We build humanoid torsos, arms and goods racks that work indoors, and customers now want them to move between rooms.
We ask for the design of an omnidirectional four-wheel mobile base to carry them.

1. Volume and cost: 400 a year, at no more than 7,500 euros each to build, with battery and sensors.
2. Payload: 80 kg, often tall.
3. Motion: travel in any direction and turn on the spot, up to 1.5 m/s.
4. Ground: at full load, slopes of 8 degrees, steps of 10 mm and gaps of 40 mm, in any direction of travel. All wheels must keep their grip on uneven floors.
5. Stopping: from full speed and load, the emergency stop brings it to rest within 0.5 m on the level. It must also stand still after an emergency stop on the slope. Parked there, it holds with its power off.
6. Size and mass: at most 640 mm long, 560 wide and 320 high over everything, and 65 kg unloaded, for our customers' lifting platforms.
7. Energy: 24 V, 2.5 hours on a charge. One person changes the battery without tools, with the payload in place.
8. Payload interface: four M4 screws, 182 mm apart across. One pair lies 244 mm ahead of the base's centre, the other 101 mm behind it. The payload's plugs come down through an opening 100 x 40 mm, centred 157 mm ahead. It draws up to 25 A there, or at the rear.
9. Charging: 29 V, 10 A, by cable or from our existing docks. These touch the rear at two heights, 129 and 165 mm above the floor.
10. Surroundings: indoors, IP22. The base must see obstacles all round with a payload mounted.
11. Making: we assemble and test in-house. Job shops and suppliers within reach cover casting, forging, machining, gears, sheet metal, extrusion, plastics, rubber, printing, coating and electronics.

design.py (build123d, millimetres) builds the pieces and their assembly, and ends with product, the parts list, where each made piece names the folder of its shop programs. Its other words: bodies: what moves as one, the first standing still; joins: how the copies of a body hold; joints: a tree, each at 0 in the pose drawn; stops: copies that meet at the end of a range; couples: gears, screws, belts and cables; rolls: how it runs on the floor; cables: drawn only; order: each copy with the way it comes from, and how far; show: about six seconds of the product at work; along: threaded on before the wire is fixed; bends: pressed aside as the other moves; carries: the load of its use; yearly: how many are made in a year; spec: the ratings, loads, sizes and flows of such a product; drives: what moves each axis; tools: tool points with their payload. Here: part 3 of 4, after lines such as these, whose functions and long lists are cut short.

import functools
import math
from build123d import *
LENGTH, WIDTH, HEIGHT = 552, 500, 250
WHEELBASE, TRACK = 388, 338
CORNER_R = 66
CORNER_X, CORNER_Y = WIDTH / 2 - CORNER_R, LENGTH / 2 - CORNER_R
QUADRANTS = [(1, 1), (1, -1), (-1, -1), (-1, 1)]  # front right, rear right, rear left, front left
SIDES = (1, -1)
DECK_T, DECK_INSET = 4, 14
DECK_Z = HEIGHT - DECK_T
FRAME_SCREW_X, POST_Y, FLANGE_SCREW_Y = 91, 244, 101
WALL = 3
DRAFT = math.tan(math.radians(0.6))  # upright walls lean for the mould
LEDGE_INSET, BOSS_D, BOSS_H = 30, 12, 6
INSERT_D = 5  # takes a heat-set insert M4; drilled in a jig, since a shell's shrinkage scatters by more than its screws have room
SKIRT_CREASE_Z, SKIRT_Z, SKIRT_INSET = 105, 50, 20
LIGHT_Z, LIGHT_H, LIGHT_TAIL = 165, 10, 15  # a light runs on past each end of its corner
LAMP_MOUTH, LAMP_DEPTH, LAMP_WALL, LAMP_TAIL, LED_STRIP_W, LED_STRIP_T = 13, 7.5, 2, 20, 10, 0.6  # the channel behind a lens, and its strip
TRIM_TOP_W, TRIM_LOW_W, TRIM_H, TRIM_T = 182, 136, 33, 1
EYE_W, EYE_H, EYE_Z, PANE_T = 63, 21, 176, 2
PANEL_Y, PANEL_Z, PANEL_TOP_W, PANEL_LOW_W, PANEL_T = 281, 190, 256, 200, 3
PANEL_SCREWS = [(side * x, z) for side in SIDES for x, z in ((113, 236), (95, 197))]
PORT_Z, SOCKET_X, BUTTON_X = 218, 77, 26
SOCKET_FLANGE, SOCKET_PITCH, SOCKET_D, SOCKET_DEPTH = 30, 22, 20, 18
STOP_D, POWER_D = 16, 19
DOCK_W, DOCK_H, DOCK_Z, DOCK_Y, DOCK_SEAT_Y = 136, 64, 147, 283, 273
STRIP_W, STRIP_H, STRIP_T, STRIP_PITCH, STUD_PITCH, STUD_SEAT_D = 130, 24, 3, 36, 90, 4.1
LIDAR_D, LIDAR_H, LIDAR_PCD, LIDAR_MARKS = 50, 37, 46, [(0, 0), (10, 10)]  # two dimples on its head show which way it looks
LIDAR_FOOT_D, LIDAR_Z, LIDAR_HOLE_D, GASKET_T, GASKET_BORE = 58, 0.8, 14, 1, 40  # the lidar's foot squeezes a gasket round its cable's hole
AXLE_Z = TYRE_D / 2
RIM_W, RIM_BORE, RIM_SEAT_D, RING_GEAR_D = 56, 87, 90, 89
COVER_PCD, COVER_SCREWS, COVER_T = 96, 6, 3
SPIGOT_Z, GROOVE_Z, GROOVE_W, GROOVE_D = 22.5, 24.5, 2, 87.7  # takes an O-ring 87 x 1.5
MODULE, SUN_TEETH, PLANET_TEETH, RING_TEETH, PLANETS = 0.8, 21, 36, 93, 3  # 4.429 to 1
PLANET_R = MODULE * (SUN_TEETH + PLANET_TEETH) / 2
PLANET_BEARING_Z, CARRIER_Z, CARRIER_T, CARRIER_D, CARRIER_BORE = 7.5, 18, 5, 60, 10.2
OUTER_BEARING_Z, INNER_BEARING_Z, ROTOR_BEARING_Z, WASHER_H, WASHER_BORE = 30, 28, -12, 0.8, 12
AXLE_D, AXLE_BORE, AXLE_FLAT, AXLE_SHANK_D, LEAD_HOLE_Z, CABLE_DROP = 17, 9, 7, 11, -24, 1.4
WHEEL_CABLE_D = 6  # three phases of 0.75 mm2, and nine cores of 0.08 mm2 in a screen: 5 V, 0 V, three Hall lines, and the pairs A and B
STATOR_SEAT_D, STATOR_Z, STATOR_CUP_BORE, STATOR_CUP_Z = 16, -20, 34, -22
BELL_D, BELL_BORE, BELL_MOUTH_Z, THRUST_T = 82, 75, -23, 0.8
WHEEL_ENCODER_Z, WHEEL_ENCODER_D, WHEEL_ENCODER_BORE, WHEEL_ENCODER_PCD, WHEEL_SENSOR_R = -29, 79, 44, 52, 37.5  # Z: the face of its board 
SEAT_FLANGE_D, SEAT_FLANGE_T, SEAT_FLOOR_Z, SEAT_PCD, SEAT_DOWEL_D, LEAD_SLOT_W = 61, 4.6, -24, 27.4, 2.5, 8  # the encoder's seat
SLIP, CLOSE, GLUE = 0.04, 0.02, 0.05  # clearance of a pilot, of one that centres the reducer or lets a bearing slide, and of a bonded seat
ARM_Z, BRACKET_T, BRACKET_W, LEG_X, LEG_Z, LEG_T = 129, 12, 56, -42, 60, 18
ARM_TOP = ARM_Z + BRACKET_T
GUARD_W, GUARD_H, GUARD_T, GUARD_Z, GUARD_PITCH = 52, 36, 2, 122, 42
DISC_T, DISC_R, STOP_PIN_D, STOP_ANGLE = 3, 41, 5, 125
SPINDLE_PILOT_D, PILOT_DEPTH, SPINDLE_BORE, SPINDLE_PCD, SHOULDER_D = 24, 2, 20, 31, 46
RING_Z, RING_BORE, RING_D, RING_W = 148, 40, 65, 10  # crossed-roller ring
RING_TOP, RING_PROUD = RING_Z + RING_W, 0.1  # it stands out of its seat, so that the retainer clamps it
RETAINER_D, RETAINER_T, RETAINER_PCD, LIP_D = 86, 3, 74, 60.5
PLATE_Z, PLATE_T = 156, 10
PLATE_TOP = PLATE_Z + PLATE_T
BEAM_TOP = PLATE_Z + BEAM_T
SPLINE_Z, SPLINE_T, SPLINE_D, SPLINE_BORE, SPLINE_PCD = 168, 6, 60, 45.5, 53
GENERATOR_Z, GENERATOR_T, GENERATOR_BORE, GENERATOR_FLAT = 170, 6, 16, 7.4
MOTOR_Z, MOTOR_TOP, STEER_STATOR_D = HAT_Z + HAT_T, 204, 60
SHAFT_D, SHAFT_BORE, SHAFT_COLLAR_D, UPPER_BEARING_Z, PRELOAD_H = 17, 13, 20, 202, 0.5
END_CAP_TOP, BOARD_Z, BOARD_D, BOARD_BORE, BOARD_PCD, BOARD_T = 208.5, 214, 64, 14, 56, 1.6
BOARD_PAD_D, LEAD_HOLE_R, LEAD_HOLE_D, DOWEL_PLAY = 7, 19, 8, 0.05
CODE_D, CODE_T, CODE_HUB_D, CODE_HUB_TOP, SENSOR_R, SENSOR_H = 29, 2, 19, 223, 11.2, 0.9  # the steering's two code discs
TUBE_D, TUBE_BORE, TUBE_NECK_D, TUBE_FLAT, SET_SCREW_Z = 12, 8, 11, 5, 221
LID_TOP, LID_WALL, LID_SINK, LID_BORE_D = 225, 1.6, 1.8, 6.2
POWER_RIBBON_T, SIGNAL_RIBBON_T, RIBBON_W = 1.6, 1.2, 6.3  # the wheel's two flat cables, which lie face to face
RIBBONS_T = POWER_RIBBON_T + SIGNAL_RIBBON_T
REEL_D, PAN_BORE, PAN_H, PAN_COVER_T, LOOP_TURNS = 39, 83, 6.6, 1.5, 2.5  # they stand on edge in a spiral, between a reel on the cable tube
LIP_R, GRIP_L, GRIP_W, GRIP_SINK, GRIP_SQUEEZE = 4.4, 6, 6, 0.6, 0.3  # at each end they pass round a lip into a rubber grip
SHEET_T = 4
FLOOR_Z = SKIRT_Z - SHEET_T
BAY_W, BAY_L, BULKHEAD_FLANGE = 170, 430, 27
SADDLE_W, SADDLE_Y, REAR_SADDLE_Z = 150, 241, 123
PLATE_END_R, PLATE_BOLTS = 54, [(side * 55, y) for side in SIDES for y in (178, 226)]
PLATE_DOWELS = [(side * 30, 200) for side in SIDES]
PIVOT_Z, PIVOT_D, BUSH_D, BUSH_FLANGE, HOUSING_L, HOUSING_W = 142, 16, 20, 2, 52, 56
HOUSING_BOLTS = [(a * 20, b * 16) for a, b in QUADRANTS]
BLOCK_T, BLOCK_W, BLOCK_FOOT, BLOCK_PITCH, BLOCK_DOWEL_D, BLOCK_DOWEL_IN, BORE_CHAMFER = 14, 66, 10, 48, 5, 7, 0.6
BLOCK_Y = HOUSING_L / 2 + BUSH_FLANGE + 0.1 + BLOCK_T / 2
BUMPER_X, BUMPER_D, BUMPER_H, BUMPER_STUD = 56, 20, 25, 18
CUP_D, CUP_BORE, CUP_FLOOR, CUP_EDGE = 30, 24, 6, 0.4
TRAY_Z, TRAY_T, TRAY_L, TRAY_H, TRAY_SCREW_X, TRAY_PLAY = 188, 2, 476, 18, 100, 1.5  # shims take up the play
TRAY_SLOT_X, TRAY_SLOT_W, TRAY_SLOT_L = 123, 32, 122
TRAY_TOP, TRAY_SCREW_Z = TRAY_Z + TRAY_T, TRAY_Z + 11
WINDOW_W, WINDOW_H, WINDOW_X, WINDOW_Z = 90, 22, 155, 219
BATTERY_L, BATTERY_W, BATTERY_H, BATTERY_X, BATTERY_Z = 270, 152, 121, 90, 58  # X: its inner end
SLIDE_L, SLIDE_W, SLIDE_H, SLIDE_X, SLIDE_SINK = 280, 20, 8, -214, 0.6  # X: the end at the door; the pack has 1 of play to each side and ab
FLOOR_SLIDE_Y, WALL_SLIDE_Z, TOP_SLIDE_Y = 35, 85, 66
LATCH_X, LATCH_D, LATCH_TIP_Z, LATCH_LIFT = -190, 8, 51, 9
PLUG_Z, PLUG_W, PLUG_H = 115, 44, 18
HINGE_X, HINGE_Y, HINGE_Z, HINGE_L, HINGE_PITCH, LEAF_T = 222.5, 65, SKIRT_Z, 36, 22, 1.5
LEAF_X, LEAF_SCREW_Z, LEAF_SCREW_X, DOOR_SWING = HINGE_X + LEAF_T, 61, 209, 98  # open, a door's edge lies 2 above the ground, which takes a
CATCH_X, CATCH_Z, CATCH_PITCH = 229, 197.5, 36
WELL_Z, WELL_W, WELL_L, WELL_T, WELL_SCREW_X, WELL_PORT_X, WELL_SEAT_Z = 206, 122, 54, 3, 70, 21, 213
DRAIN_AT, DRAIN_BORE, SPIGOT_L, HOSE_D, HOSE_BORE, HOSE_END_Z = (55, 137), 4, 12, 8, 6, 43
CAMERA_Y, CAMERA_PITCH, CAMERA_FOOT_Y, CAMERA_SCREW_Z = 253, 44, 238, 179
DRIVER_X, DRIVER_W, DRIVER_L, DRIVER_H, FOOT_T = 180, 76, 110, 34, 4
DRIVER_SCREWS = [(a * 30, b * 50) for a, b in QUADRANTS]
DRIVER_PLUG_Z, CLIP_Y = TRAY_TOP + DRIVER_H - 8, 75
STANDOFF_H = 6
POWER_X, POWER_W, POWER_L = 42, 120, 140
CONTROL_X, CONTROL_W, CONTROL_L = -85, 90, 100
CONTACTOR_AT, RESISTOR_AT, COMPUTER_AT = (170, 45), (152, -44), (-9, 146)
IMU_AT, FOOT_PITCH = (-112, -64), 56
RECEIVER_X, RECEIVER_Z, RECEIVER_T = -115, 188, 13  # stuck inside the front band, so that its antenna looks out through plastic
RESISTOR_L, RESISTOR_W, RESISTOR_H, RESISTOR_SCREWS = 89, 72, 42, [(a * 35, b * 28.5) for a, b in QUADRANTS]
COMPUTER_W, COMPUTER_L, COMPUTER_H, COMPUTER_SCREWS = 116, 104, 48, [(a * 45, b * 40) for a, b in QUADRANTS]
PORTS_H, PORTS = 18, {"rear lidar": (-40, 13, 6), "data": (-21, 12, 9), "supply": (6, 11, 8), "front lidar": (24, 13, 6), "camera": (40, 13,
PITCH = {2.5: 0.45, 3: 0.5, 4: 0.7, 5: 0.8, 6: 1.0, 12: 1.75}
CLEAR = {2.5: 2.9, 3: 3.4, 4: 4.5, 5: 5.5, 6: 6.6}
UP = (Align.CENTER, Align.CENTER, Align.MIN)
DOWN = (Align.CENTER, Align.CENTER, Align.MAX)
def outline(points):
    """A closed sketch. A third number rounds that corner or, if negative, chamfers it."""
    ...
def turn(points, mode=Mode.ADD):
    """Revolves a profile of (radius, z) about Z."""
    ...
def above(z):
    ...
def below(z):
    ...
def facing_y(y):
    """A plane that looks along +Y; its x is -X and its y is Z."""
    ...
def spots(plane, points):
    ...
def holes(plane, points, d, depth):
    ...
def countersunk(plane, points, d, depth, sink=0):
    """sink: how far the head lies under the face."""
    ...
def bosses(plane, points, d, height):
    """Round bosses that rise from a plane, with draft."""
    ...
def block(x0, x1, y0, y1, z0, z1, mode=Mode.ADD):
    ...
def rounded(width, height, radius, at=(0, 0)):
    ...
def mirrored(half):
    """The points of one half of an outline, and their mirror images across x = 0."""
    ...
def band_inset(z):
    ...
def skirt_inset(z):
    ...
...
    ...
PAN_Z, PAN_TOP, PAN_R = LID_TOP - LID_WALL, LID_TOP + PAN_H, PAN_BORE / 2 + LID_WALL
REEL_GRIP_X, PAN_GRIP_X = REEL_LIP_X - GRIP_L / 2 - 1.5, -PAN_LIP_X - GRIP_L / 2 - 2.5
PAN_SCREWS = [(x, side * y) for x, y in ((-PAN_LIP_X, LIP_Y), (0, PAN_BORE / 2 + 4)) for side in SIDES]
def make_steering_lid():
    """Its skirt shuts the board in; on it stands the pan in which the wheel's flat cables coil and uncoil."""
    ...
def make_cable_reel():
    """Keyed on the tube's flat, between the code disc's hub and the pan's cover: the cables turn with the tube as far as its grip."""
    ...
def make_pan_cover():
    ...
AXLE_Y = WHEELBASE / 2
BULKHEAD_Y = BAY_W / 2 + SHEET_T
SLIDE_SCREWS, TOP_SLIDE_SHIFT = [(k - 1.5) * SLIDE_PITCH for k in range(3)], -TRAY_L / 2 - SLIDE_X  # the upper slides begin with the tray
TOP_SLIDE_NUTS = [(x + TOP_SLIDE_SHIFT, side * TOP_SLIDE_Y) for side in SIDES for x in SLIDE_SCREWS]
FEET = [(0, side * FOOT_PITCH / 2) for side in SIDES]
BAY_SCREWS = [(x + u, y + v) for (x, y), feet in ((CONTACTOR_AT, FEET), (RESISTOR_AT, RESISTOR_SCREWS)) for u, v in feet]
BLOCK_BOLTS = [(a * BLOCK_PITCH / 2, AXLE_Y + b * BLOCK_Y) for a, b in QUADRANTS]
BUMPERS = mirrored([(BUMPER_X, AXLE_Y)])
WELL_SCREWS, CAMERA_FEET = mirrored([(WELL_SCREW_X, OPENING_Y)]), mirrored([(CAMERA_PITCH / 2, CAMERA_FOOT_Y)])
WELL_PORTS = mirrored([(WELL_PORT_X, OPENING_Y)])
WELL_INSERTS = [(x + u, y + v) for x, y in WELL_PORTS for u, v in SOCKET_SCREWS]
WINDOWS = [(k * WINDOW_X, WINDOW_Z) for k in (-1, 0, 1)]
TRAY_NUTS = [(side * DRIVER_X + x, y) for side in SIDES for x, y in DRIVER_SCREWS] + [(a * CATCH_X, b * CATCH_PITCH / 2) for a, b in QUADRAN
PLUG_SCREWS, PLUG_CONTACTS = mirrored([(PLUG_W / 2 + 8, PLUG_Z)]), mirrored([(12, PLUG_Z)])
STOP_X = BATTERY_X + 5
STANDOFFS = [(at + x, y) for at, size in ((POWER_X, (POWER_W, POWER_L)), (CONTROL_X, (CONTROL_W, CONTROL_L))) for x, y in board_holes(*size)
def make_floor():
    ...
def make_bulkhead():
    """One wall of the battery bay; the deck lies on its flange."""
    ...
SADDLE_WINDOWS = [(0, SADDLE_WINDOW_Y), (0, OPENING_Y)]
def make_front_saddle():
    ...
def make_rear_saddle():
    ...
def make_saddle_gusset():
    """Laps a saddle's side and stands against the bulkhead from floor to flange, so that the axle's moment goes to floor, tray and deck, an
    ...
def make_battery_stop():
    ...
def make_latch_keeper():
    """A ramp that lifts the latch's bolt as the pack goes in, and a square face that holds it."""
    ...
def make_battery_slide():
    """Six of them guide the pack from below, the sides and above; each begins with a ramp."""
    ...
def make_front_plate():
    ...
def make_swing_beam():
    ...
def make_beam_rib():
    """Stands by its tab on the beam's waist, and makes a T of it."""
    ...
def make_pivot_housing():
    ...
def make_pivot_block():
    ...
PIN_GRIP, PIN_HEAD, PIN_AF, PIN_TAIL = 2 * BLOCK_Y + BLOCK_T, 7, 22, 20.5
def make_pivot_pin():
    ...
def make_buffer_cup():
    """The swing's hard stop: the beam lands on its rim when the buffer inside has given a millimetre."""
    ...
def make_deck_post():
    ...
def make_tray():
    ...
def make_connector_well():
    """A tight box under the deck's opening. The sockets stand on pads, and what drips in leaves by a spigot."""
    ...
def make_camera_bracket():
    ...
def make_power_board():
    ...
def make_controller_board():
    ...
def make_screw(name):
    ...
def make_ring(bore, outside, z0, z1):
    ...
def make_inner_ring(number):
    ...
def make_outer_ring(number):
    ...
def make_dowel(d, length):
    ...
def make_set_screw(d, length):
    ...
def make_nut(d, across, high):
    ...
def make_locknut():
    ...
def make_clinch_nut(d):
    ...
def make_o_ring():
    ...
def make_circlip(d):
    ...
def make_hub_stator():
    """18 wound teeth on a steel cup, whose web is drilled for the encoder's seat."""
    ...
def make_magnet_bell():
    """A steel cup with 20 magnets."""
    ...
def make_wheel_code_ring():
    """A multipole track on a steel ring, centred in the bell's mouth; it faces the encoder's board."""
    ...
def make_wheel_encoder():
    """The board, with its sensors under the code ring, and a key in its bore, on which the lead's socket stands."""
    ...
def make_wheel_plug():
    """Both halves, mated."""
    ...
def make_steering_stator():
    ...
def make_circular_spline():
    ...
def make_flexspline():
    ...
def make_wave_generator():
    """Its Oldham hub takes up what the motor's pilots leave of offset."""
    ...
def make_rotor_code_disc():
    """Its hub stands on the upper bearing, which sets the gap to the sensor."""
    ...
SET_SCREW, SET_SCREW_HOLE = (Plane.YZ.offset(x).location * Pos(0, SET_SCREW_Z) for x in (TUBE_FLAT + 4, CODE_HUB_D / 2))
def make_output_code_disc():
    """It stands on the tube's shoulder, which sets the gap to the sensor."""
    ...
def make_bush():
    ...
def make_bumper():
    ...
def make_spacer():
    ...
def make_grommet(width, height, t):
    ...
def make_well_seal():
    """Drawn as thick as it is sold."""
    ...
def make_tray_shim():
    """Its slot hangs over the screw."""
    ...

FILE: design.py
@functools.cache
def make_cable_clip():
    """Holds a wheel's flat cables ahead of the driver's terminal."""
    high, slot = DRIVER_PLUG_Z - TRAY_TOP, RIBBONS_T / 2
    with BuildPart() as clip:
        extrude(rounded(10, 8, 1), 2)
        block(-slot - 1.2, slot + 1.2, -2, 2, 0, high + RIBBON_W / 2 + 1)
        block(-slot, slot, -2, 2, high - RIBBON_W / 2, high + RIBBON_W, Mode.SUBTRACT)
    return clip.part


@functools.cache
def make_cable_grip():
    """A rubber U round both flat cables; drawn as wide as it is sold."""
    with BuildPart() as grip:
        extrude(above(LID_TOP - GRIP_SINK) * rounded(GRIP_L, GRIP_W, 0.5), GRIP_SINK + RIBBON_W)
        block(-GRIP_L, GRIP_L, -RIBBONS_T / 2, RIBBONS_T / 2, LID_TOP, PAN_TOP, Mode.SUBTRACT)
    return grip.part


@functools.cache
def make_cable_seal():
    """Shuts the axle's bore round the cable, and grips it."""
    low, high = LEG_X - 6, LEG_X + 6
    with BuildPart() as plug:
        turn([(0, low), (AXLE_BORE / 2, low), (AXLE_BORE / 2, high), (0, high)])
        holes(above(high), [(CABLE_DROP, 0)], WHEEL_CABLE_D, high - low)
    return plug.part


LATCH_Z, LATCH_TOP = BATTERY_Z + 8, BATTERY_Z + 40
LATCH_SCREWS = mirrored([(16, (LATCH_Z + LATCH_TOP) / 2)])
BATTERY_END = Plane((BATTERY_X - BATTERY_L, 0, 0), x_dir=(0, -1, 0), z_dir=(-1, 0, 0))


@functools.cache
def make_battery():
    """A cased pack with a handle on its outer end and a socket in the inner one."""
    end, middle = BATTERY_X - BATTERY_L, BATTERY_Z + BATTERY_H / 2
    with BuildPart() as pack:
        extrude(Plane.YZ.offset(end) * rounded(BATTERY_W, BATTERY_H, 5, (0, middle)), BATTERY_L)
        chamfer(pack.faces().sort_by(Axis.X)[-1].edges(), 3)
        extrude(Plane.YZ.offset(BATTERY_X) * rounded(PLUG_W + 2, PLUG_H + 2, 4, (0, PLUG_Z)), -13, mode=Mode.SUBTRACT)
        extrude(above(middle + 25) * outline([(end, -50), (end - 26, -50, 10), (end - 26, 50, 10), (end, 50), (end, 42), (end - 19, 42, 4), (end - 19, -42, 4), (end, -42)]), 14)
        holes(BATTERY_END, LATCH_SCREWS, 4, 8)
    return pack.part


@functools.cache
def make_latch_case():
    end = BATTERY_X - BATTERY_L
    with BuildPart() as case:
        block(LATCH_X - 8, end, -10, 10, LATCH_Z, LATCH_TOP)
        block(end - 3, end, -22, 22, LATCH_Z, LATCH_TOP)
        holes(above(LATCH_TOP), [(LATCH_X, 0)], LATCH_D + 0.1, LATCH_TOP - LATCH_Z)
        holes(above(LATCH_Z + 8 + LATCH_LIFT), [(LATCH_X, 0)], 12, LATCH_LIFT + 3)
        holes(BATTERY_END.offset(3), LATCH_SCREWS, CLEAR[4], 3)
    return case.part


@functools.cache
def make_latch_bolt():
    r, collar = LATCH_D / 2, LATCH_Z + 5
    with BuildPart() as bolt:
        turn([(0, LATCH_TIP_Z), (r, LATCH_TIP_Z, -0.5), (r, collar), (5.8, collar), (5.8, collar + 3), (r, collar + 3), (r, LATCH_TOP + 8), (9, LATCH_TOP + 8), (9, LATCH_TOP + 14, 2), (0, LATCH_TOP + 14)])
    return bolt.part


@functools.cache
def make_battery_plug():
    with BuildPart() as plug:
        extrude(Plane.YZ.offset(BATTERY_X - 12) * rounded(PLUG_W, PLUG_H, 3, (0, PLUG_Z)), 32)
        chamfer(plug.faces().sort_by(Axis.X)[0].edges(), 2)
        extrude(Plane.YZ.offset(BATTERY_X) * rounded(PLUG_W + 26, PLUG_H + 6, 3, (0, PLUG_Z)), STOP_X - BATTERY_X)
        holes(Plane.YZ.offset(STOP_X), PLUG_SCREWS, 3, STOP_X - BATTERY_X)
        holes(Plane.YZ.offset(BATTERY_X + 20), PLUG_CONTACTS, 6, 32)
    return plug.part


LEAF_THREADS = [(LEAF_SCREW_X, side * HINGE_PITCH / 2) for side in SIDES]
HINGE_AXIS = Plane.XZ.shift_origin((HINGE_X, 0, HINGE_Z))


@functools.cache
def make_frame_leaf():
    """The half of a door hinge that lies on the floor: two knuckles and the pin."""
    with BuildPart() as leaf:
        block(LEAF_SCREW_X - 6, HINGE_X - 3.2, -HINGE_L / 2, HINGE_L / 2, SKIRT_Z, SKIRT_Z + FOOT_T)
        for side in SIDES:
            y = side * (HINGE_L / 2 - 2)
            block(HINGE_X - 4, HINGE_X, y - 2, y + 2, HINGE_Z, HINGE_Z + 2.5)
            with Locations(HINGE_AXIS.offset(y)):
                Cylinder(3, 4)
        with Locations(HINGE_AXIS):
            Cylinder(1.25, HINGE_L)
        holes(below(SKIRT_Z), LEAF_THREADS, 3, FOOT_T)
    return leaf.part


@functools.cache
def make_door_leaf():
    """The half of a door hinge on the door; its tail meets the other half when the door lies open."""
    knuckle = HINGE_L / 2 - 4.1
    with BuildPart() as leaf:
        block(LEAF_X - LEAF_T, LEAF_X, -knuckle, knuckle, HINGE_Z, HINGE_Z + 5)
        with Locations(Location((HINGE_X, 0, HINGE_Z), (0, 90 - DOOR_SWING, 0))):
            Box(LEAF_T, 2 * knuckle, 4.5, align=(Align.MIN, Align.CENTER, Align.MAX))
        block(LEAF_X - LEAF_T, LEAF_X, -HINGE_L / 2, HINGE_L / 2, HINGE_Z + 4.5, LEAF_SCREW_Z + 5)
        with Locations(HINGE_AXIS):
            Cylinder(3, 2 * knuckle)
            Cylinder(1.28, HINGE_L, mode=Mode.SUBTRACT)
        holes(Plane.YZ.offset(LEAF_X), mirrored([(HINGE_PITCH / 2, LEAF_SCREW_Z)]), CLEAR[3], LEAF_T)
    return leaf.part


STRIKER_X = WIDTH / 2 - band_inset(CATCH_Z + 4.5) - WALL


@functools.cache
def make_door_catch():
    with BuildPart() as catch:
        block(CATCH_X - 7, CATCH_X + 7, -CATCH_PITCH / 2 - 6, CATCH_PITCH / 2 + 6, TRAY_TOP, TRAY_TOP + FOOT_T)
        block(CATCH_X - 7, STRIKER_X - LEAF_T, -12, 12, TRAY_TOP + 3, CATCH_Z + 4.5)
        holes(above(TRAY_TOP + FOOT_T), [(CATCH_X, side * CATCH_PITCH / 2) for side in SIDES], CLEAR[4], FOOT_T)
    return catch.part


@functools.cache
def make_door_striker():
    with BuildPart() as striker:
        block(STRIKER_X - LEAF_T, STRIKER_X, -16, 16, CATCH_Z - 4.5, CATCH_Z + 4)
    return striker.part


@functools.cache
def make_socket():
    """A round socket with a square flange, its cap on."""
    with BuildPart() as socket:
        extrude(rounded(SOCKET_FLANGE, SOCKET_FLANGE, 4), 3)
        extrude(outline(mirrored([(8, SOCKET_FLANGE / 2 - 1), (5.5, SOCKET_FLANGE / 2 + 3.5, 2)])), 4)
        extrude(rounded(SOCKET_FLANGE + 2, 14, 0.5), 2.5)  # a lip at each side
        turn([(0, -SOCKET_DEPTH), (SOCKET_D / 2, -SOCKET_DEPTH, -1), (SOCKET_D / 2, 3), (11, 3), (11, 6), (11.5, 6), (11.5, 14), (8.5, 16.5), (0, 16.5)])
        with Locations((0, 0, 7)), PolarLocations(11.2, 36):
            Box(1.6, 1.1, 6.5, align=UP)
        with Locations((0, 0, 6)), PolarLocations(19, 6):  # finger scallops
            Cylinder(8, 11, align=UP, mode=Mode.SUBTRACT)
        extrude(above(16.5) * rounded(17, 2.5, 1.25), 1.5)
        countersunk(above(3), SOCKET_SCREWS, 3, 3)
    return socket.part


@functools.cache
def make_stop_body():
    with BuildPart() as body:
        turn([(0, -30), (STOP_D / 2 - 0.5, -30), (STOP_D / 2 - 0.5, -14), (STOP_D / 2, -14), (STOP_D / 2, 0), (15, 0), (15, 1), (9, 3.5), (6, 3.5), (6, -2), (0, -2)])
    return body.part


@functools.cache
def make_stop_head():
    with BuildPart() as head:
        turn([(0, -2), (6, -2), (6, 9, 1.5), (15, 10), (15, 12, 0.8), (7, 15), (0, 15)])
    return head.part


@functools.cache
def make_power_body():
    with BuildPart() as body:
        turn([(0, -28), (POWER_D / 2 - 1, -28), (POWER_D / 2 - 1, -14), (POWER_D / 2, -14), (POWER_D / 2, 0), (12.5, 0), (12.5, 0.6), (10, 1.6), (9, 1.6), (9, 0), (0, 0)])
    return body.part


@functools.cache
def make_power_key():
    with BuildPart() as key:
        turn([(0, 0), (9, 0), (9, 2.6, 0.8), (0, 2.6)])
    return key.part


def light_strip(inset):
    """Flexible, stuck by its back on the carrier's floor; its LEDs face the lens."""
    back, half = inset + WALL + LAMP_DEPTH, LED_STRIP_W / 2
    with BuildPart() as strip:
        add(behind_lens([(back, -half), (back, half), (back - LED_STRIP_T, half), (back - LED_STRIP_T, -half)], LIGHT_TAIL + 2))
        r = CORNER_R - back + LED_STRIP_T
        with Locations(*[Rot(0, 0, 15 * k) * Pos(r, 0) for k in range(-3, 4)], *[Rot(0, 0, 45 * side) * Pos(r, side * (LIGHT_TAIL - 2)) for side in SIDES]), Locations((0.6, 0)):
            Box(1.8, 5, 5)
    return strip.part


@functools.cache
def make_front_light():
    return light_strip(FRONT_LIGHT_INSET)


@functools.cache
def make_rear_light():
    return light_strip(REAR_LIGHT_INSET)


@functools.cache
def make_lidar():
    r = LIDAR_D / 2
    with BuildPart() as lidar:
        turn([(0, LIDAR_Z), (LIDAR_FOOT_D / 2, LIDAR_Z), (LIDAR_FOOT_D / 2, 15, -1), (r, 15), (r, LIDAR_H - 4), (r - 0.6, LIDAR_H - 4), (r - 0.6, LIDAR_H, -3), (0, LIDAR_H)])
        holes(above(LIDAR_H), LIDAR_MARKS, 3.5, 0.4)
        holes(below(LIDAR_Z), [(x, -y) for x, y in LIDAR_SCREWS], 3, 6)
        extrude(above(LIDAR_Z) * rounded(10, 5, 1, LIDAR_PLUG), 5, mode=Mode.SUBTRACT)  # its socket
    return lidar.part


@functools.cache
def make_camera():
    with BuildPart() as camera:
        extrude(facing_y(CAMERA_Y) * rounded(EYE_W - 3, 18, 8, (0, EYE_Z)), 15)
        holes(facing_y(CAMERA_Y + 15), [(x, EYE_Z) for x in (-20, -7, 7, 20)], 7, 1)
        holes(facing_y(CAMERA_Y + 6), mirrored([(CAMERA_PITCH / 2, CAMERA_SCREW_Z)]), 3, 6)
    return camera.part


@functools.cache
def make_wheel_driver():
    with BuildPart() as driver:
        extrude(rounded(DRIVER_W, DRIVER_L, 3), FOOT_T)
        block(-DRIVER_W / 2 + 6, DRIVER_W / 2, -DRIVER_L / 2 + 11, DRIVER_L / 2 - 11, 3, DRIVER_H)
        block(-14, 14, -DRIVER_L / 2 + 4, DRIVER_L / 2 - 4, DRIVER_H - 14, DRIVER_H - 2)  # motor plugs
        block(-DRIVER_W / 2, 0, -30, 30, DRIVER_H - 14, DRIVER_H - 2)  # supply and CAN plugs
        holes(above(FOOT_T), DRIVER_SCREWS, CLEAR[4], FOOT_T)
    return driver.part


@functools.cache
def make_contactor():
    with BuildPart() as contactor:
        extrude(rounded(30, FOOT_PITCH + 12, 8), FOOT_T)
        turn([(0, 0), (20, 0), (20, 54, 2), (0, 54)])
        bosses(above(54), [(0, -10), (0, 10)], 9, 6)
        holes(above(FOOT_T), FEET, CLEAR[4], FOOT_T)
    return contactor.part


@functools.cache
def make_brake_resistor():
    """The steel floor is its heat sink."""
    with BuildPart() as resistor:
        extrude(rounded(RESISTOR_L, RESISTOR_W, 2), FOOT_T)
        block(-RESISTOR_L / 2, RESISTOR_L / 2, -23, 23, 3, RESISTOR_H)
        with GridLocations(0, 8, 1, 5), Locations((24, 0, RESISTOR_H)):  # the leads leave at the plain end
            Box(RESISTOR_L, 3.5, 7, align=DOWN, mode=Mode.SUBTRACT)
        holes(above(FOOT_T), RESISTOR_SCREWS, CLEAR[4], FOOT_T)
    return resistor.part


@functools.cache
def make_computer():
    """Its sockets face the saddle's open end."""
    with BuildPart() as computer:
        extrude(rounded(COMPUTER_W, COMPUTER_L, 2), COMPUTER_H)
        with GridLocations(9, 0, 11, 1), Locations((0, 0, COMPUTER_H)):
            Box(5, COMPUTER_L, 10, align=DOWN, mode=Mode.SUBTRACT)
        for x, width, high in PORTS.values():
            extrude(facing_y(COMPUTER_L / 2) * rounded(width, high, 0.5, (COMPUTER_AT[0] - x, PORTS_H)), -9, mode=Mode.SUBTRACT)
        holes(below(0), COMPUTER_SCREWS, 4, 8)
    return computer.part


@functools.cache
def make_module(width, length, high):
    with BuildPart() as module:
        extrude(rounded(width, length, 2), high)
    return module.part


# ==== Places

HERE, TURNED, FLIPPED = Location(), Rot(0, 0, 180), Rot(180, 0, 0)
ENDS = (HERE, TURNED)  # front and rear, or right and left
UNITS = [Location((a * TRACK / 2, b * AXLE_Y, 0), (0, 0, 0 if a > 0 else 180)) for a, b in QUADRANTS]
HUBS = [unit * Location((0, 0, AXLE_Z), (0, 90, 0)) for unit in UNITS]
PLANET_PLACES = [Rot(0, 0, 360 * k / PLANETS) * Pos(PLANET_R, 0) for k in range(PLANETS)]
LIGHT_PLACES = [Location((a * CORNER_X, b * CORNER_Y, LIGHT_Z), (0, 0, -90 * k)) for k, (a, b) in enumerate(QUADRANTS)]
LAMP_PLACES = [place * Rot(0, 0, 45) for place in LIGHT_PLACES]
PANEL, DOCK = Plane(TURNED * facing_y(PANEL_Y).location), TURNED * facing_y(DOCK_SEAT_Y).location * Pos(0, DOCK_Z)
PIVOT = facing_y(-AXLE_Y).location * Pos(0, PIVOT_Z)
SOCKETS = spots(PANEL, [(-SOCKET_X, PORT_Z), (SOCKET_X, PORT_Z)]) + spots(above(WELL_SEAT_Z), WELL_PORTS)
STOP_PLACE, POWER_PLACE = spots(PANEL, [(-BUTTON_X, PORT_Z), (BUTTON_X, PORT_Z)])
HINGE_PLACES = [end * Pos(0, side * HINGE_Y) for end in ENDS for side in SIDES]
WINDOW_PLACE, RECEIVER_PLACE = (facing_y(LENGTH / 2 - band_inset(z) - WALL).location * Pos(-x, z) * Rot(-math.degrees(math.atan(DRAFT)), 0, 0) * FLIPPED
                                for x, z in ((0, EYE_Z), (RECEIVER_X, RECEIVER_Z)))  # on the front band's inner face
BOARD_SEAT = TRAY_TOP + STANDOFF_H
SLIDES = ([Pos(0, side * FLOOR_SLIDE_Y, SKIRT_Z) for side in SIDES] + [Location((0, side * BAY_W / 2, WALL_SLIDE_Z), (side * 90, 0, 0)) for side in SIDES]
          + [Pos(TOP_SLIDE_SHIFT, side * TOP_SLIDE_Y, TRAY_Z) * FLIPPED for side in SIDES])


def within(frames, places):
    return [frame * place for frame in frames for place in places]


def copies(shape, frames, places=(HERE,)):
    return [place * shape for place in within(frames, places)]


def flipped(plane, points):
    """Places on the other side of a plane, facing away from it."""
    return [place * FLIPPED for place in spots(plane, points)]


# The bought fasteners, by the name of their place
SCREWS = {
    "Hub screw": "ISO4762 M2.5x8", "Clamp screw": "ISO10642 M6x30", "Guard screw": "ISO7380 M3x8", "Spindle screw": "ISO10642 M5x35", "Spline screw": "ISO4762 M3x12",
    "Retainer screw": "ISO10642 M3x8", "Tie screw": "ISO4762 M3x35", "Lid screw": "ISO7380 M3x16", "Unit screw": "ISO4762 M5x18", "Plate bolt": "ISO4762 M6x20",
    "Post bolt": "ISO4762 M6x20", "Beam bolt": "ISO4762 M6x25", "Block bolt": "ISO4762 M6x20", "Slide screw": "ISO10642 M4x12", "Plug screw": "ISO4762 M3x8",
    "Bay screw": "ISO7380 M4x8", "Computer screw": "ISO7380 M4x10", "Tray screw": "ISO7380 M4x12", "Driver screw": "ISO7380 M4x8", "Board screw": "ISO7380 M3x6",
    "Well screw": "ISO7380 M4x10", "Camera screw": "ISO7380 M3x6", "Camera foot screw": "ISO7380 M4x10", "Socket screw": "ISO10642 M3x8", "Panel screw": "TAPPING 2.9x22",
    "Skirt screw": "ISO7380 M4x10", "Deck screw": "ISO10642 M4x10", "Pod screw": "TAPPING 2.9x13", "Lidar screw": "ISO7380 M3x10", "Door screw": "ISO7380 M3x6",
    "Hinge screw": "ISO7380 M3x8", "Latch screw": "ISO7380 M4x10", "Seat screw": "ISO4762 M2.5x8", "Wheel encoder screw": "ISO7380 M3x6", "Pan screw": "TAPPING 2.9x9.5",
}


def screws(name, frames, places):
    return copies(make_screw(SCREWS[name]), frames, places)


ROTOR_BEARINGS, PLANET_BEARINGS = [Pos(0, 0, ROTOR_BEARING_Z + 5), Pos(0, 0, ROTOR_BEARING_Z)], within(PLANET_PLACES, [Pos(0, 0, PLANET_BEARING_Z)])
INBOARD_BEARING, OUTBOARD_BEARING = [FLIPPED * Pos(0, 0, INNER_BEARING_Z)], [Pos(0, 0, OUTER_BEARING_Z)]
SHAFT_BEARINGS = [Pos(0, 0, MOTOR_Z), Pos(0, 0, UPPER_BEARING_Z)]
SKIRT_WALL_Y = LENGTH / 2 - WALL
DOCK_NUTS = [TURNED * facing_y(SKIRT_WALL_Y - skirt_inset(DOCK_Z + z - 4.5)).location * Pos(x, DOCK_Z + z) * FLIPPED for x, z in DOCK_STUDS]
DOCK_LUGS = within(DOCK_NUTS[::2], [Pos(0, 0, 4)])  # each between two nuts, with no plastic in the joint
TRAY_SIDES = within(ENDS, spots(facing_y(BULKHEAD_Y), mirrored([(TRAY_SCREW_X, TRAY_SCREW_Z)])))
DOOR_BOSSES = within(ENDS, flipped(Plane.YZ.offset(LEAF_X), [(y, LEAF_SCREW_Z) for y in LEAF_SCREWS]))

if __name__ == "__main__":
    assembly = Compound(children=[
        # Frame
        HERE * make_floor(),  # Floor-1
        *copies(make_bulkhead(), ENDS),  # Bulkhead
        HERE * make_front_saddle(),  # Front saddle-1
        TURNED * make_rear_saddle(),  # Rear saddle-1
        *copies(make_saddle_gusset(), ENDS, [Pos(side * (SADDLE_W + SHEET_T) / 2, 0) for side in SIDES]),  # Saddle gusset
        HERE * make_battery_stop(),  # Battery stop-1
        HERE * make_latch_keeper(),  # Latch keeper-1
        *copies(make_clinch_nut(6), flipped(above(PLATE_Z - SHEET_T), PLATE_BOLTS) + within([TURNED], flipped(above(REAR_SADDLE_Z - SHEET_T), BLOCK_BOLTS + BUMPERS))),  # Saddle nut
        *copies(make_clinch_nut(4), [TURNED], flipped(above(DECK_Z - SHEET_T), mirrored([(FRAME_SCREW_X, FLANGE_SCREW_Y)]))),  # Flange nut
        *copies(make_grommet(WINDOW_W, WINDOW_H, SHEET_T), within(ENDS, spots(facing_y(BULKHEAD_Y), WINDOWS)) + spots(above(PLATE_Z), SADDLE_WINDOWS)),  # Grommet
        HERE * make_front_plate(),  # Front plate-1
        *copies(make_dowel(6, 12), spots(above(PLATE_Z - SHEET_T), PLATE_DOWELS)),  # Plate dowel
        *screws("Plate bolt", [HERE], spots(above(PLATE_TOP), PLATE_BOLTS)),  # Plate bolt
        *copies(make_deck_post(), spots(Plane.XY, mirrored([(FRAME_SCREW_X, POST_Y)]))),  # Deck post
        *screws("Post bolt", [HERE], flipped(above(PLATE_Z), mirrored([(FRAME_SCREW_X, POST_Y)]))),  # Post bolt
        # Rear swing
        Pos(0, -AXLE_Y) * make_swing_beam(),  # Swing beam-1
        Pos(0, -AXLE_Y) * make_beam_rib(),  # Beam rib-1
        Pos(0, -AXLE_Y) * make_pivot_housing(),  # Pivot housing-1
        *screws("Beam bolt", [Pos(0, -AXLE_Y)], spots(above(BEAM_TOP), HOUSING_BOLTS)),  # Beam bolt
        *copies(make_bush(), [PIVOT, PIVOT * FLIPPED], [Pos(0, 0, HOUSING_L / 2)]),  # Pivot bush
        *copies(make_pivot_block(), [Pos(0, side * BLOCK_Y - AXLE_Y) for side in SIDES]),  # Pivot block
        *copies(make_dowel(BLOCK_DOWEL_D, 12), [Pos(0, side * BLOCK_Y - AXLE_Y, REAR_SADDLE_Z + BLOCK_DOWEL_IN - 12) for side in SIDES]),  # Block dowel
        *screws("Block bolt", [TURNED], spots(above(REAR_SADDLE_Z + BLOCK_FOOT), BLOCK_BOLTS)),  # Block bolt
        PIVOT * Pos(0, 0, -PIN_GRIP / 2) * make_pivot_pin(),  # Pivot pin-1
        PIVOT * Pos(0, 0, PIN_GRIP / 2) * make_ring(13, 24, 0, 2.5),  # Pivot washer-1
        PIVOT * Pos(0, 0, PIN_GRIP / 2 + 2.5) * make_locknut(),  # Pivot nut-1
        *copies(make_buffer_cup(), [TURNED], spots(above(REAR_SADDLE_Z), BUMPERS)),  # Buffer cup
        *copies(make_bumper(), [TURNED], spots(above(REAR_SADDLE_Z + CUP_FLOOR), BUMPERS)),  # Swing stop
        # Hub wheels
        *copies(make_tyre(), HUBS),  # Tyre
        *copies(make_rim(), HUBS),  # Rim
        *copies(make_outer_cover(), HUBS),  # Outer cover
        *copies(make_inner_cover(), HUBS, [FLIPPED]),  # Inner cover
        *copies(make_hub_cap(), HUBS),  # Hub cap
        *screws("Hub screw", HUBS, within([HERE, FLIPPED], spots(above(RIM_W / 2 + COVER_T), COVER_HOLES))),  # Hub screw
        *copies(make_o_ring(), HUBS, [Pos(0, 0, side * (GROOVE_Z + GROOVE_W / 2)) for side in SIDES]),  # Cover seal
        *copies(make_ring(AXLE_D, 25, 0, 4), HUBS, [FLIPPED * Pos(0, 0, INNER_BEARING_Z + 8.2)]),  # Axle seal
        *copies(make_inner_ring("6903"), HUBS, INBOARD_BEARING),  # Inboard bearing inner
        *copies(make_outer_ring("6903"), HUBS, INBOARD_BEARING),  # Inboard bearing outer
        *copies(make_inner_ring("6000"), HUBS, OUTBOARD_BEARING),  # Outboard bearing inner
        *copies(make_outer_ring("6000"), HUBS, OUTBOARD_BEARING),  # Outboard bearing outer
        *copies(make_ring(WASHER_BORE, 15, 0, WASHER_H), HUBS, [Pos(0, 0, OUTER_BEARING_Z - WASHER_H)]),  # Wave washer
        *copies(make_axle(), HUBS),  # Axle
        *copies(make_ring(5, 6 - GLUE, -7, 0), HUBS, spots(AXLE_TOP.offset(11.5 - AXLE_D), [(LEAD_HOLE_Z, 0)])),  # Axle bush
        *copies(make_cable_seal(), HUBS),  # Cable seal
        *copies(make_hub_stator(), HUBS),  # Hub stator
        *copies(make_encoder_seat(), HUBS),  # Encoder seat
        *copies(make_dowel(SEAT_DOWEL_D, 8), HUBS, spots(above(SEAT_FLOOR_Z), SEAT_DOWEL)),  # Seat dowel
        *screws("Seat screw", HUBS, spots(below(SEAT_FLOOR_Z), SEAT_SCREWS)),  # Seat screw
        *copies(make_wheel_encoder(), HUBS),  # Wheel encoder
        *screws("Wheel encoder screw", HUBS, spots(above(WHEEL_ENCODER_Z), WHEEL_ENCODER_SCREWS)),  # Wheel encoder screw
        *copies(make_wheel_code_ring(), HUBS),  # Wheel code ring
        *copies(make_magnet_bell(), HUBS),  # Magnet bell
        *copies(make_rotor_hub(), HUBS),  # Rotor hub
        *copies(make_inner_ring("6801"), HUBS, ROTOR_BEARINGS),  # Rotor bearing inner
        *copies(make_outer_ring("6801"), HUBS, ROTOR_BEARINGS),  # Rotor bearing outer
        *copies(make_sun_gear(), HUBS),  # Sun gear
        *copies(make_ring(AXLE_SHANK_D + 0.1, 15, CARRIER_Z - THRUST_T, CARRIER_Z), HUBS),  # Thrust washer
        *copies(make_planet_gear(), HUBS, within(PLANET_PLACES, [Rot(0, 0, 180 / PLANET_TEETH)])),  # Planet gear
        *copies(make_inner_ring("626"), HUBS, PLANET_BEARINGS),  # Planet bearing inner
        *copies(make_outer_ring("626"), HUBS, PLANET_BEARINGS),  # Planet bearing outer
        *copies(make_planet_pin(), HUBS, PLANET_PLACES),  # Planet pin
        *copies(make_circlip(6), HUBS, PLANET_BEARINGS),  # Planet circlip
        *copies(make_carrier(), HUBS),  # Carrier
        *copies(make_ring_gear(), HUBS),  # Ring gear
        # Steering units
        *copies(make_wheel_bracket(), UNITS),  # Wheel bracket
        *copies(make_axle_clamp(), UNITS),  # Axle clamp
        *screws("Clamp screw", UNITS, spots(below(CLAMP_Z), CLAMP_SCREWS)),  # Clamp screw
        *copies(make_wheel_plug(), UNITS),  # Wheel plug
        *copies(make_cable_guard(), UNITS, spots(LEG_FACE, [(0, GUARD_Z)])),  # Cable guard
        *screws("Guard screw", UNITS, spots(LEG_FACE.offset(GUARD_T), GUARD_SCREWS)),  # Guard screw
        *copies(make_stop_disc(), UNITS),  # Stop disc
        *copies(make_dowel(STOP_PIN_D, 12), UNITS, spots(above(RING_Z - 6), STOP_PIN)),  # Stop pin
        *copies(make_spindle(), UNITS),  # Spindle
        *copies(make_ring(SPINDLE_BORE - 2, SPINDLE_BORE - GLUE, ARM_TOP, RING_TOP - 2.5), UNITS),  # Spindle bush

        *copies(make_ring(TUBE_BORE - 1, TUBE_BORE - GLUE, RING_TOP - 2.5, LID_TOP), UNITS),  # Tube liner
        *screws("Spindle screw", UNITS, spots(below(ARM_Z), SPINDLE_SCREWS)),  # Spindle screw
        *copies(make_dowel(4, 30), UNITS, spots(above(ARM_Z + 6), SPINDLE_DOWEL)),  # Spindle dowel
        *copies(make_ring(RING_BORE, 52, RING_Z, RING_TOP), UNITS),  # Slewing ring inner
        *copies(make_ring(52.5, RING_D, RING_Z, RING_TOP), UNITS),  # Slewing ring outer
        *copies(make_retainer(), UNITS),  # Retainer
        *screws("Retainer screw", UNITS, spots(below(RING_Z - RETAINER_T), RETAINER_SCREWS)),  # Retainer screw
        *copies(make_gear_housing(), UNITS),  # Gear housing
        *screws("Unit screw", [unit * Pos(0, 0, top) for unit, top in zip(UNITS, (PLATE_TOP, BEAM_TOP, BEAM_TOP, PLATE_TOP))], spots(Plane.XY, UNIT_SCREWS)),  # Unit screw
        *copies(make_output_flange(), UNITS),  # Output flange
        *copies(make_cable_tube(), UNITS),  # Cable tube
        *copies(make_circular_spline(), UNITS),  # Circular spline
        *screws("Spline screw", UNITS, spots(below(FLANGE_Z), SPLINE_SCREWS)),  # Spline screw
        *copies(make_flexspline(), UNITS),  # Flexspline
        *copies(make_wave_generator(), UNITS),  # Wave generator
        *copies(make_circlip(GENERATOR_BORE), UNITS, [Pos(0, 0, GENERATOR_Z)]),  # Shaft circlip
        *copies(make_motor_housing(), UNITS),  # Motor housing
        *copies(make_steering_stator(), UNITS),  # Steering stator
        *copies(make_ring(SHAFT_COLLAR_D + GLUE, 35, STATOR_SEAT_Z, STATOR_SEAT_Z + 9), UNITS),  # Steering rotor
        *copies(make_rotor_shaft(), UNITS),  # Rotor shaft
        *copies(make_inner_ring("6803"), UNITS, SHAFT_BEARINGS),  # Shaft bearing inner
        *copies(make_outer_ring("6803"), UNITS, SHAFT_BEARINGS),  # Shaft bearing outer
        *copies(make_ring(22.5, 25.8, MOTOR_Z - PRELOAD_H, MOTOR_Z), UNITS),  # Preload washer
        *copies(make_end_cap(), UNITS),  # End cap
        *copies(make_ring(LEAD_HOLE_D - 1.5, LEAD_HOLE_D - GLUE, UPPER_BEARING_Z, END_CAP_TOP), UNITS, [Pos(0, LEAD_HOLE_R)]),  # Lead bush
        *screws("Tie screw", UNITS, spots(above(END_CAP_TOP), TIE_SCREWS)),  # Tie screw
        *copies(make_rotor_code_disc(), UNITS),  # Rotor encoder ring
        *copies(make_steering_board(), UNITS, [Pos(0, 0, BOARD_Z)]),  # Steering board
        *copies(make_output_code_disc(), UNITS),  # Output encoder ring
        *copies(make_set_screw(3, 4), UNITS, [SET_SCREW]),  # Encoder screw
        *copies(make_steering_lid(), UNITS),  # Steering lid
        *screws("Lid screw", UNITS, spots(above(LID_TOP - LID_SINK), LID_SCREWS)),  # Lid screw
        *copies(make_cable_reel(), UNITS),  # Cable reel
        *copies(make_cable_grip(), UNITS, [Pos(REEL_GRIP_X, 0)]),  # Reel grip
        *copies(make_cable_grip(), UNITS, [Pos(PAN_GRIP_X, 0)]),  # Pan grip
        *copies(make_pan_cover(), UNITS, [Pos(0, 0, PAN_TOP)]),  # Pan cover
        *screws("Pan screw", UNITS, spots(above(PAN_TOP + PAN_COVER_T), PAN_SCREWS)),  # Pan screw
        # Battery bay
        *copies(make_battery_slide(), SLIDES),  # Battery slide
        *screws("Slide screw", SLIDES, spots(above(SLIDE_H - SLIDE_SINK), [(x, 0) for x in SLIDE_SCREWS])),  # Slide screw
        HERE * make_battery(),  # Battery-1
        HERE * make_latch_case(),  # Latch case-1
        Pos(LATCH_X, 0) * make_latch_bolt(),  # Latch bolt-1
        *screws("Latch screw", [HERE], spots(BATTERY_END.offset(3), LATCH_SCREWS)),  # Latch screw
        HERE * make_battery_plug(),  # Battery plug-1
        *copies(make_dowel(6, 33), spots(Plane.YZ.offset(BATTERY_X - 13), PLUG_CONTACTS)),  # Battery contact
        *screws("Plug screw", [HERE], spots(Plane.YZ.offset(STOP_X + SHEET_T), PLUG_SCREWS)),  # Plug screw
        Pos(*CONTACTOR_AT, SKIRT_Z) * make_contactor(),  # Contactor-1
        Pos(*RESISTOR_AT, SKIRT_Z) * make_brake_resistor(),  # Brake resistor-1
        *screws("Bay screw", [HERE], spots(above(SKIRT_Z + FOOT_T), BAY_SCREWS)),  # Bay screw
        # Electronics
        HERE * make_tray(),  # Tray-1
        Pos(TRAY_SLOT_X, 0, TRAY_TOP) * make_grommet(TRAY_SLOT_W, TRAY_SLOT_L, TRAY_T),  # Tray grommet-1
        *copies(make_clinch_nut(4), flipped(above(TRAY_Z), TRAY_NUTS) + within(TRAY_SIDES, [Pos(0, 0, -SHEET_T - TRAY_T - TRAY_PLAY) * FLIPPED]) + spots(above(TRAY_TOP), TOP_SLIDE_NUTS)),  # Tray nut
        *copies(make_tray_shim(), TRAY_SIDES, [Pos(0, 0, -SHEET_T)]),  # Tray shim
        *copies(make_cable_clip(), [Pos(a * DRIVER_X, b * CLIP_Y, TRAY_TOP) for a, b in QUADRANTS]),  # Cable clip
        *screws("Tray screw", [HERE], TRAY_SIDES),  # Tray screw
        *copies(make_ring(3, 4.2, 0, TRAY_T + STANDOFF_H), spots(above(TRAY_Z), STANDOFFS)),  # Standoff
        Pos(POWER_X, 0, BOARD_SEAT) * make_power_board(),  # Power board-1
        Pos(CONTROL_X, 0, BOARD_SEAT) * make_controller_board(),  # Controller board-1
        *screws("Board screw", [HERE], spots(above(BOARD_SEAT + BOARD_T), STANDOFFS)),  # Board screw
        *copies(make_wheel_driver(), ENDS, [Pos(DRIVER_X, 0, TRAY_TOP)]),  # Wheel driver
        *copies(make_door_catch(), ENDS),  # Door catch
        *screws("Driver screw", [HERE], spots(above(TRAY_TOP + FOOT_T), TRAY_NUTS)),  # Driver screw
        RECEIVER_PLACE * make_module(46, 24, RECEIVER_T),  # Receiver-1
        Pos(*IMU_AT, TRAY_TOP) * make_module(38, 24, 11),  # Inertial unit-1
        Pos(*COMPUTER_AT, SKIRT_Z) * make_computer(),  # Computer-1
        *screws("Computer screw", [Pos(*COMPUTER_AT)], spots(below(FLOOR_Z), COMPUTER_SCREWS)),  # Computer screw
        HERE * make_camera_bracket(),  # Camera bracket-1
        HERE * make_camera(),  # Camera-1
        *screws("Camera screw", [HERE], flipped(facing_y(CAMERA_Y - TRAY_T), mirrored([(CAMERA_PITCH / 2, CAMERA_SCREW_Z)]))),  # Camera screw
        *screws("Camera foot screw", [HERE], spots(above(PLATE_TOP + TRAY_T), CAMERA_FEET)),  # Camera foot screw
        *copies(make_spacer(), spots(above(PLATE_TOP), WELL_SCREWS)),  # Well spacer
        HERE * make_connector_well(),  # Connector well-1
        *copies(make_ring(3, 4, -5, 0), spots(above(WELL_SEAT_Z), WELL_INSERTS)),  # Well insert
        HERE * make_well_seal(),  # Well seal-1
        Pos(*DRAIN_AT) * make_ring(HOSE_BORE, HOSE_D, HOSE_END_Z, WELL_Z),  # Drain hose-1
        *screws("Well screw", [HERE], spots(above(WELL_Z + WELL_T), WELL_SCREWS)),  # Well screw
        *copies(make_socket(), SOCKETS[::2]),  # Accessory socket
        SOCKETS[1] * make_socket(),  # Charging socket-1
        SOCKETS[3] * make_socket(),  # Data socket-1
        *screws("Socket screw", SOCKETS, spots(above(3), SOCKET_SCREWS)),  # Socket screw
        # Shells
        HERE * make_front_band(),  # Front band-1
        HERE * make_front_skirt(),  # Front skirt-1
        TURNED * make_rear_band(),  # Rear band-1
        TURNED * make_rear_skirt(),  # Rear skirt-1
        *copies(make_ring(4, INSERT_D, -BOSS_H, 0), spots(above(DECK_Z), DECK_SCREWS) + within(ENDS, flipped(above(SKIRT_Z), LIP_SCREWS))),  # Shell insert
        *screws("Skirt screw", ENDS, flipped(above(FLOOR_Z), LIP_SCREWS)),  # Skirt screw
        TRIM_PLANE.offset(-TRIM_T).location * make_front_trim(),  # Front trim-1
        WINDOW_PLACE * make_camera_window(),  # Camera window-1
        *copies(make_front_lens(), LIGHT_PLACES[::3]),  # Front lens
        *copies(make_rear_lens(), LIGHT_PLACES[1:3]),  # Rear lens
        *copies(make_front_light_carrier(), LAMP_PLACES[::3]),  # Front light carrier
        *copies(make_rear_light_carrier(), LAMP_PLACES[1:3]),  # Rear light carrier
        *copies(make_front_light(), LAMP_PLACES[::3]),  # Front light
        *copies(make_rear_light(), LAMP_PLACES[1:3]),  # Rear light
        TURNED * make_rear_panel(),  # Rear panel-1
        *copies(make_ring(3, 4, -PANEL_T, 0), SOCKETS[:2], spots(Plane.XY, SOCKET_SCREWS)),  # Panel insert
        *screws("Panel screw", [HERE], spots(PANEL.offset(-2.5), PANEL_SCREWS)),  # Panel screw
        STOP_PLACE * make_stop_body(),  # Stop button-1
        STOP_PLACE * make_stop_head(),  # Stop mushroom-1
        STOP_PLACE * Pos(0, 0, -PANEL_T - 3) * make_nut(STOP_D, 19, 3),  # Stop button nut-1
        POWER_PLACE * make_power_body(),  # Power button-1
        POWER_PLACE * make_power_key(),  # Power key-1
        POWER_PLACE * Pos(0, 0, -PANEL_T - 3) * make_nut(POWER_D, 22, 3),  # Power button nut-1
        DOCK * make_dock_carrier(),  # Dock carrier-1
        *copies(make_dock_strip(), [DOCK], [Pos(0, side * STRIP_PITCH / 2, STRIP_SEAT) for side in SIDES]),  # Dock strip
        *copies(make_dowel(4, 25), [DOCK], flipped(above(STRIP_SEAT + 2), DOCK_STUDS)),  # Dock stud
        *copies(make_ring(4.3, 9, 0, 0.8), DOCK_NUTS),  # Dock washer
        *copies(make_nut(4, 7, 3.2), within(DOCK_NUTS, [Pos(0, 0, 0.8)]) + within(DOCK_LUGS, [Pos(0, 0, 0.8)])),  # Dock nut
        *copies(make_ring(4.3, 8, 0, 0.8), DOCK_LUGS),  # Dock lug
        # Doors
        *copies(make_door_panel(), ENDS),  # Door panel
        HERE * make_right_door_band(),  # Right door band-1
        TURNED * make_left_door_band(),  # Left door band-1
        *copies(make_door_striker(), ENDS),  # Door striker
        *copies(make_ring(3, 4, -5, 0), DOOR_BOSSES),  # Door insert
        *copies(make_door_leaf(), HINGE_PLACES),  # Door leaf
        *copies(make_frame_leaf(), HINGE_PLACES),  # Frame leaf
        *screws("Door screw", DOOR_BOSSES, [Pos(0, 0, LEAF_T)]),  # Door screw
        *screws("Hinge screw", HINGE_PLACES, spots(below(FLOOR_Z), LEAF_THREADS)),  # Hinge screw
        # Deck
        HERE * make_deck(),  # Deck-1
        *screws("Deck screw", [HERE], spots(above(HEIGHT), DECK_SCREWS + FRAME_SCREWS)),  # Deck screw
        *copies(make_pod(), POD_PLACES),  # Pod
        *copies(make_pod_cap(), POD_PLACES[1::2]),  # Pod cap
        *screws("Pod screw", POD_PLACES, flipped(above(-DECK_T), POD_SCREWS)),  # Pod screw
        *copies(make_ring(LIDAR_HOLE_D - 2, LIDAR_HOLE_D - GLUE, -DECK_T, 0), POD_PLACES[::2], [Pos(*LIDAR_PLUG)]),  # Deck bush
        *copies(make_lidar_gasket(), POD_PLACES[::2]),  # Lidar gasket
        *copies(make_lidar(), POD_PLACES[::2]),  # Lidar
        *screws("Lidar screw", POD_PLACES[::2], flipped(above(-DECK_T), LIDAR_SCREWS)),  # Lidar screw
    ])


# ==== Pieces

ALUMINIUM, STEEL, FRAME_STEEL, ALLOY_STEEL, SHELL = "aluminium 6061-T6", "mild steel S235", "structural steel S355", "alloy steel 42CrMo4", "PC-ABS"  # 42CrMo4 is bought quenched and tempered
WHITE, BLACK, FRAME_PAINT = "#f2f2f0 plastic", "#1b1b1d plastic", "grey paint"

MADE = {
    "Deck": ("aluminium 5052-H32", "#2a2a2c paint"), "Front band": (SHELL, WHITE), "Rear band": (SHELL, WHITE), "Right door band": (SHELL, WHITE), "Left door band": (SHELL, WHITE),
    "Front skirt": (SHELL, BLACK), "Rear skirt": (SHELL, BLACK), "Door panel": (SHELL, BLACK), "Front trim": ("acrylic", BLACK), "Camera window": ("acrylic", "clear"),
    "Front lens": ("acrylic", "#dff6ff plastic"), "Rear lens": ("acrylic", "#dff6ff plastic"), "Pod": ("ABS", "#2a2a2c plastic"), "Pod cap": ("ABS", "#2a2a2c plastic"),
    "Rear panel": (SHELL, "#232325 plastic"), "Dock carrier": ("acetal (POM)", BLACK), "Dock strip": ("copper", "nickel"),
    "Floor": (FRAME_STEEL, FRAME_PAINT), "Bulkhead": (FRAME_STEEL, FRAME_PAINT), "Front saddle": (FRAME_STEEL, FRAME_PAINT), "Rear saddle": (FRAME_STEEL, FRAME_PAINT), "Battery stop": (FRAME_STEEL, FRAME_PAINT),
    "Front plate": (FRAME_STEEL, "zinc steel"), "Deck post": (ALUMINIUM, "aluminium"), "Swing beam": (FRAME_STEEL, "zinc steel"), "Pivot housing": (ALUMINIUM, "aluminium"),
    "Pivot block": (ALUMINIUM, "aluminium"), "Pivot pin": (ALLOY_STEEL, "steel"), "Battery slide": ("HDPE", "white plastic"), "Tray": ("aluminium 5052-H32", "aluminium"),
    "Connector well": ("PA12", "black paint"), "Camera bracket": ("aluminium 5052-H32", "aluminium"),
    "Tyre": ("rubber NR", "black rubber"), "Rim": (ALUMINIUM, "aluminium"), "Outer cover": ("aluminium A380", "aluminium"), "Inner cover": ("aluminium A380", "aluminium"),
    "Hub cap": ("ABS", BLACK), "Axle": (ALLOY_STEEL, "blackened steel"), "Rotor hub": ("steel C45", "steel"), "Sun gear": (ALLOY_STEEL, "steel"),
    "Planet gear": (ALLOY_STEEL, "steel"), "Planet pin": (ALLOY_STEEL, "steel"), "Carrier": ("steel C45", "steel"), "Ring gear": (ALLOY_STEEL, "steel"),
    "Wheel bracket": (ALUMINIUM, "black anodised aluminium"), "Axle clamp": (STEEL, "blackened steel"), "Cable guard": ("acetal (POM)", BLACK), "Stop disc": (STEEL, "zinc steel"),
    "Spindle": ("steel C45", "blackened steel"), "Retainer": (STEEL, "zinc steel"), "Gear housing": ("steel C45", "blackened steel"), "Output flange": ("steel C45", "steel"),
    "Cable tube": ("stainless steel 304", "stainless steel"), "Motor housing": (ALUMINIUM, "aluminium"), "Rotor shaft": ("steel C45", "steel"), "End cap": (ALUMINIUM, "aluminium"),
    "Steering lid": ("ABS", BLACK), "Steering board": ("FR4", "green plastic"), "Power board": ("FR4", "green plastic"), "Controller board": ("FR4", "green plastic"),
    "Latch keeper": (FRAME_STEEL, FRAME_PAINT), "Buffer cup": (STEEL, "blackened steel"), "Lidar gasket": ("rubber EPDM", "black rubber"),
    "Saddle gusset": (FRAME_STEEL, FRAME_PAINT), "Beam rib": (FRAME_STEEL, "zinc steel"), "Encoder seat": (ALUMINIUM, "aluminium"), "Cable reel": ("ABS", BLACK), "Pan cover": ("acetal (POM)", BLACK),
    "Front light carrier": (SHELL, WHITE), "Rear light carrier": (SHELL, WHITE),
}


def threads(d, places, length, male=False, pitch=None):
    """Threads that run from each place against its Z."""
    return [{"male": male, "d": d, "pitch": pitch or PITCH[d], "from": tuple(p.position), "to": tuple((p * Pos(0, 0, -length)).position)} for p in places]


def bought(name, finish, grams, threads=None, material=None):
    return {"bought": name, "finish": finish, "grams": grams} | ({"threads": threads} if threads else {}) | ({"material": material} if material else {})


STRAIN_WAVE = "strain wave reducer set, size 17, ratio 50, short hat type, Oldham hub with a flatted bore of 16"
WHEEL_ENCODER = "magnetic ring encoder 5 V, 4096 counts on two pairs, three Hall lines, gap 0.3 to 1.3: board and multipole ring"
HUB_MOTOR, STEERING_MOTOR = "frameless brushless outer-rotor motor 82 x 26, 24 V 150 W", "frameless brushless motor 60 x 9, 24 V 50 W"
SLEWING_RING = "crossed roller bearing 40 x 65 x 10, sealed"
HINGE, LATCH, CATCH = "door hinge 36 mm with stop", "spring bolt latch 8 mm", "magnetic door catch 20 N with striker"
STOP_BUTTON, POWER_BUTTON = "emergency stop button 16 mm, twist release, 2 NC 24 V 5 A", "latching push button 19 mm 24 V 5 A"
BOUGHT = {
    "Hub stator": bought(HUB_MOTOR, "copper", 480, threads(2.5, spots(below(STATOR_Z), SEAT_SCREWS), 7), "steel"),
    "Magnet bell": bought(HUB_MOTOR, "zinc steel", 330, material="steel"),
    "Wheel encoder": bought(WHEEL_ENCODER, "green plastic", 12), "Wheel code ring": bought(WHEEL_ENCODER, "blackened steel", 34, material="steel"),
    "Wheel plug": bought("keyed in-line motor plug and socket, 3 x 15 A and 10 signal pins (9 cores and screen), round to flat cable", "black plastic", 11),
    "Planet circlip": bought("circlip DIN 471 6 x 0.7", "blackened steel", 0.1, material="spring steel") | {"flexible": True},
    "Shaft circlip": bought("circlip DIN 471 16 x 1", "blackened steel", 0.7, material="spring steel") | {"flexible": True},
    "Axle seal": bought("lip seal 17 x 25 x 4", "black rubber", 3, material="rubber NBR"),
    "Wave washer": bought("wave spring washer 12 x 15 x 0.25, free height 1.6", "blackened steel", 0.3, material="spring steel"),
    "Preload washer": bought("wave spring washer 22.5 x 25.8 x 0.3, free height 1.5, 60 N", "blackened steel", 0.3, material="spring steel"),
    "Thrust washer": bought("thrust washer 11 x 15 x 0.8", "white plastic", 0.2, material="PTFE"),
    **dict.fromkeys(("Reel grip", "Pan grip"), bought("strain relief for flat cable 2.8 x 6.3", "black rubber", 0.2, material="rubber EPDM")),
    "Steering stator": bought(STEERING_MOTOR, "copper", 150, material="steel"),
    "Steering rotor": bought(STEERING_MOTOR, "steel", 45, material="steel"),
    "Circular spline": bought(STRAIN_WAVE, "steel", 55, threads(3, spots(below(SPLINE_Z), SPLINE_SCREWS), SPLINE_T), "steel"),
    "Flexspline": bought(STRAIN_WAVE, "steel", 80, material="steel"), "Wave generator": bought(STRAIN_WAVE, "steel", 55, material="steel"),
    "Slewing ring inner": bought(SLEWING_RING, "steel", 65, material="steel"), "Slewing ring outer": bought(SLEWING_RING, "steel", 85, material="steel"),
    "Rotor encoder ring": bought("nonius code disc 29 mm, 32 and 31 pole pairs, on a steel hub with a bore of 17", "blackened steel", 8, material="steel"),
    "Output encoder ring": bought("nonius code disc 29 mm, 32 and 31 pole pairs, on a steel hub with a bore of 11", "blackened steel", 12, threads(3, [SET_SCREW_HOLE], (CODE_HUB_D - TUBE_NECK_D) / 2), "steel"),
    "Pivot bush": bought("flanged bronze bush 16 x 20 x 22", "bronze", 25, material="sintered bronze"),
    "Swing stop": bought("rubber buffer 20 x 25 with stud M6", "black rubber", 17, threads(6, [HERE], BUMPER_STUD, True), "rubber NR"),
    "Grommet": bought("edge grommet strip for 4 mm sheet", "black rubber", 3, material="rubber EPDM"), "Tray grommet": bought("edge grommet strip for 2 mm sheet", "black rubber", 3, material="rubber EPDM"),
    "Cable seal": bought("silicone potting compound", "black rubber", 0.5, material="silicone"), "Dock lug": bought("ring terminal M4, tinned", "nickel", 0.3, material="copper"),
    "Well seal": bought("closed-cell foam tape 5 x 4, self-adhesive", "black rubber", 1, material="foam"), "Drain hose": bought("silicone hose 6 x 8", "black rubber", 4, material="silicone"),
    "Tray shim": bought("slotted shim for M4, from a set of 0.5 to 3 mm", "stainless steel", 2, material="stainless steel"), "Cable clip": bought("stand-off clip for flat cable, self-adhesive", "white plastic", 1, material="PA6"),
    "Well spacer": bought("hexagon spacer M4 x 40, male and female", "brass", 12, threads(4, [HERE], 8, True) + threads(4, [Pos(0, 0, WELL_Z - PLATE_TOP)], 10), "brass"),
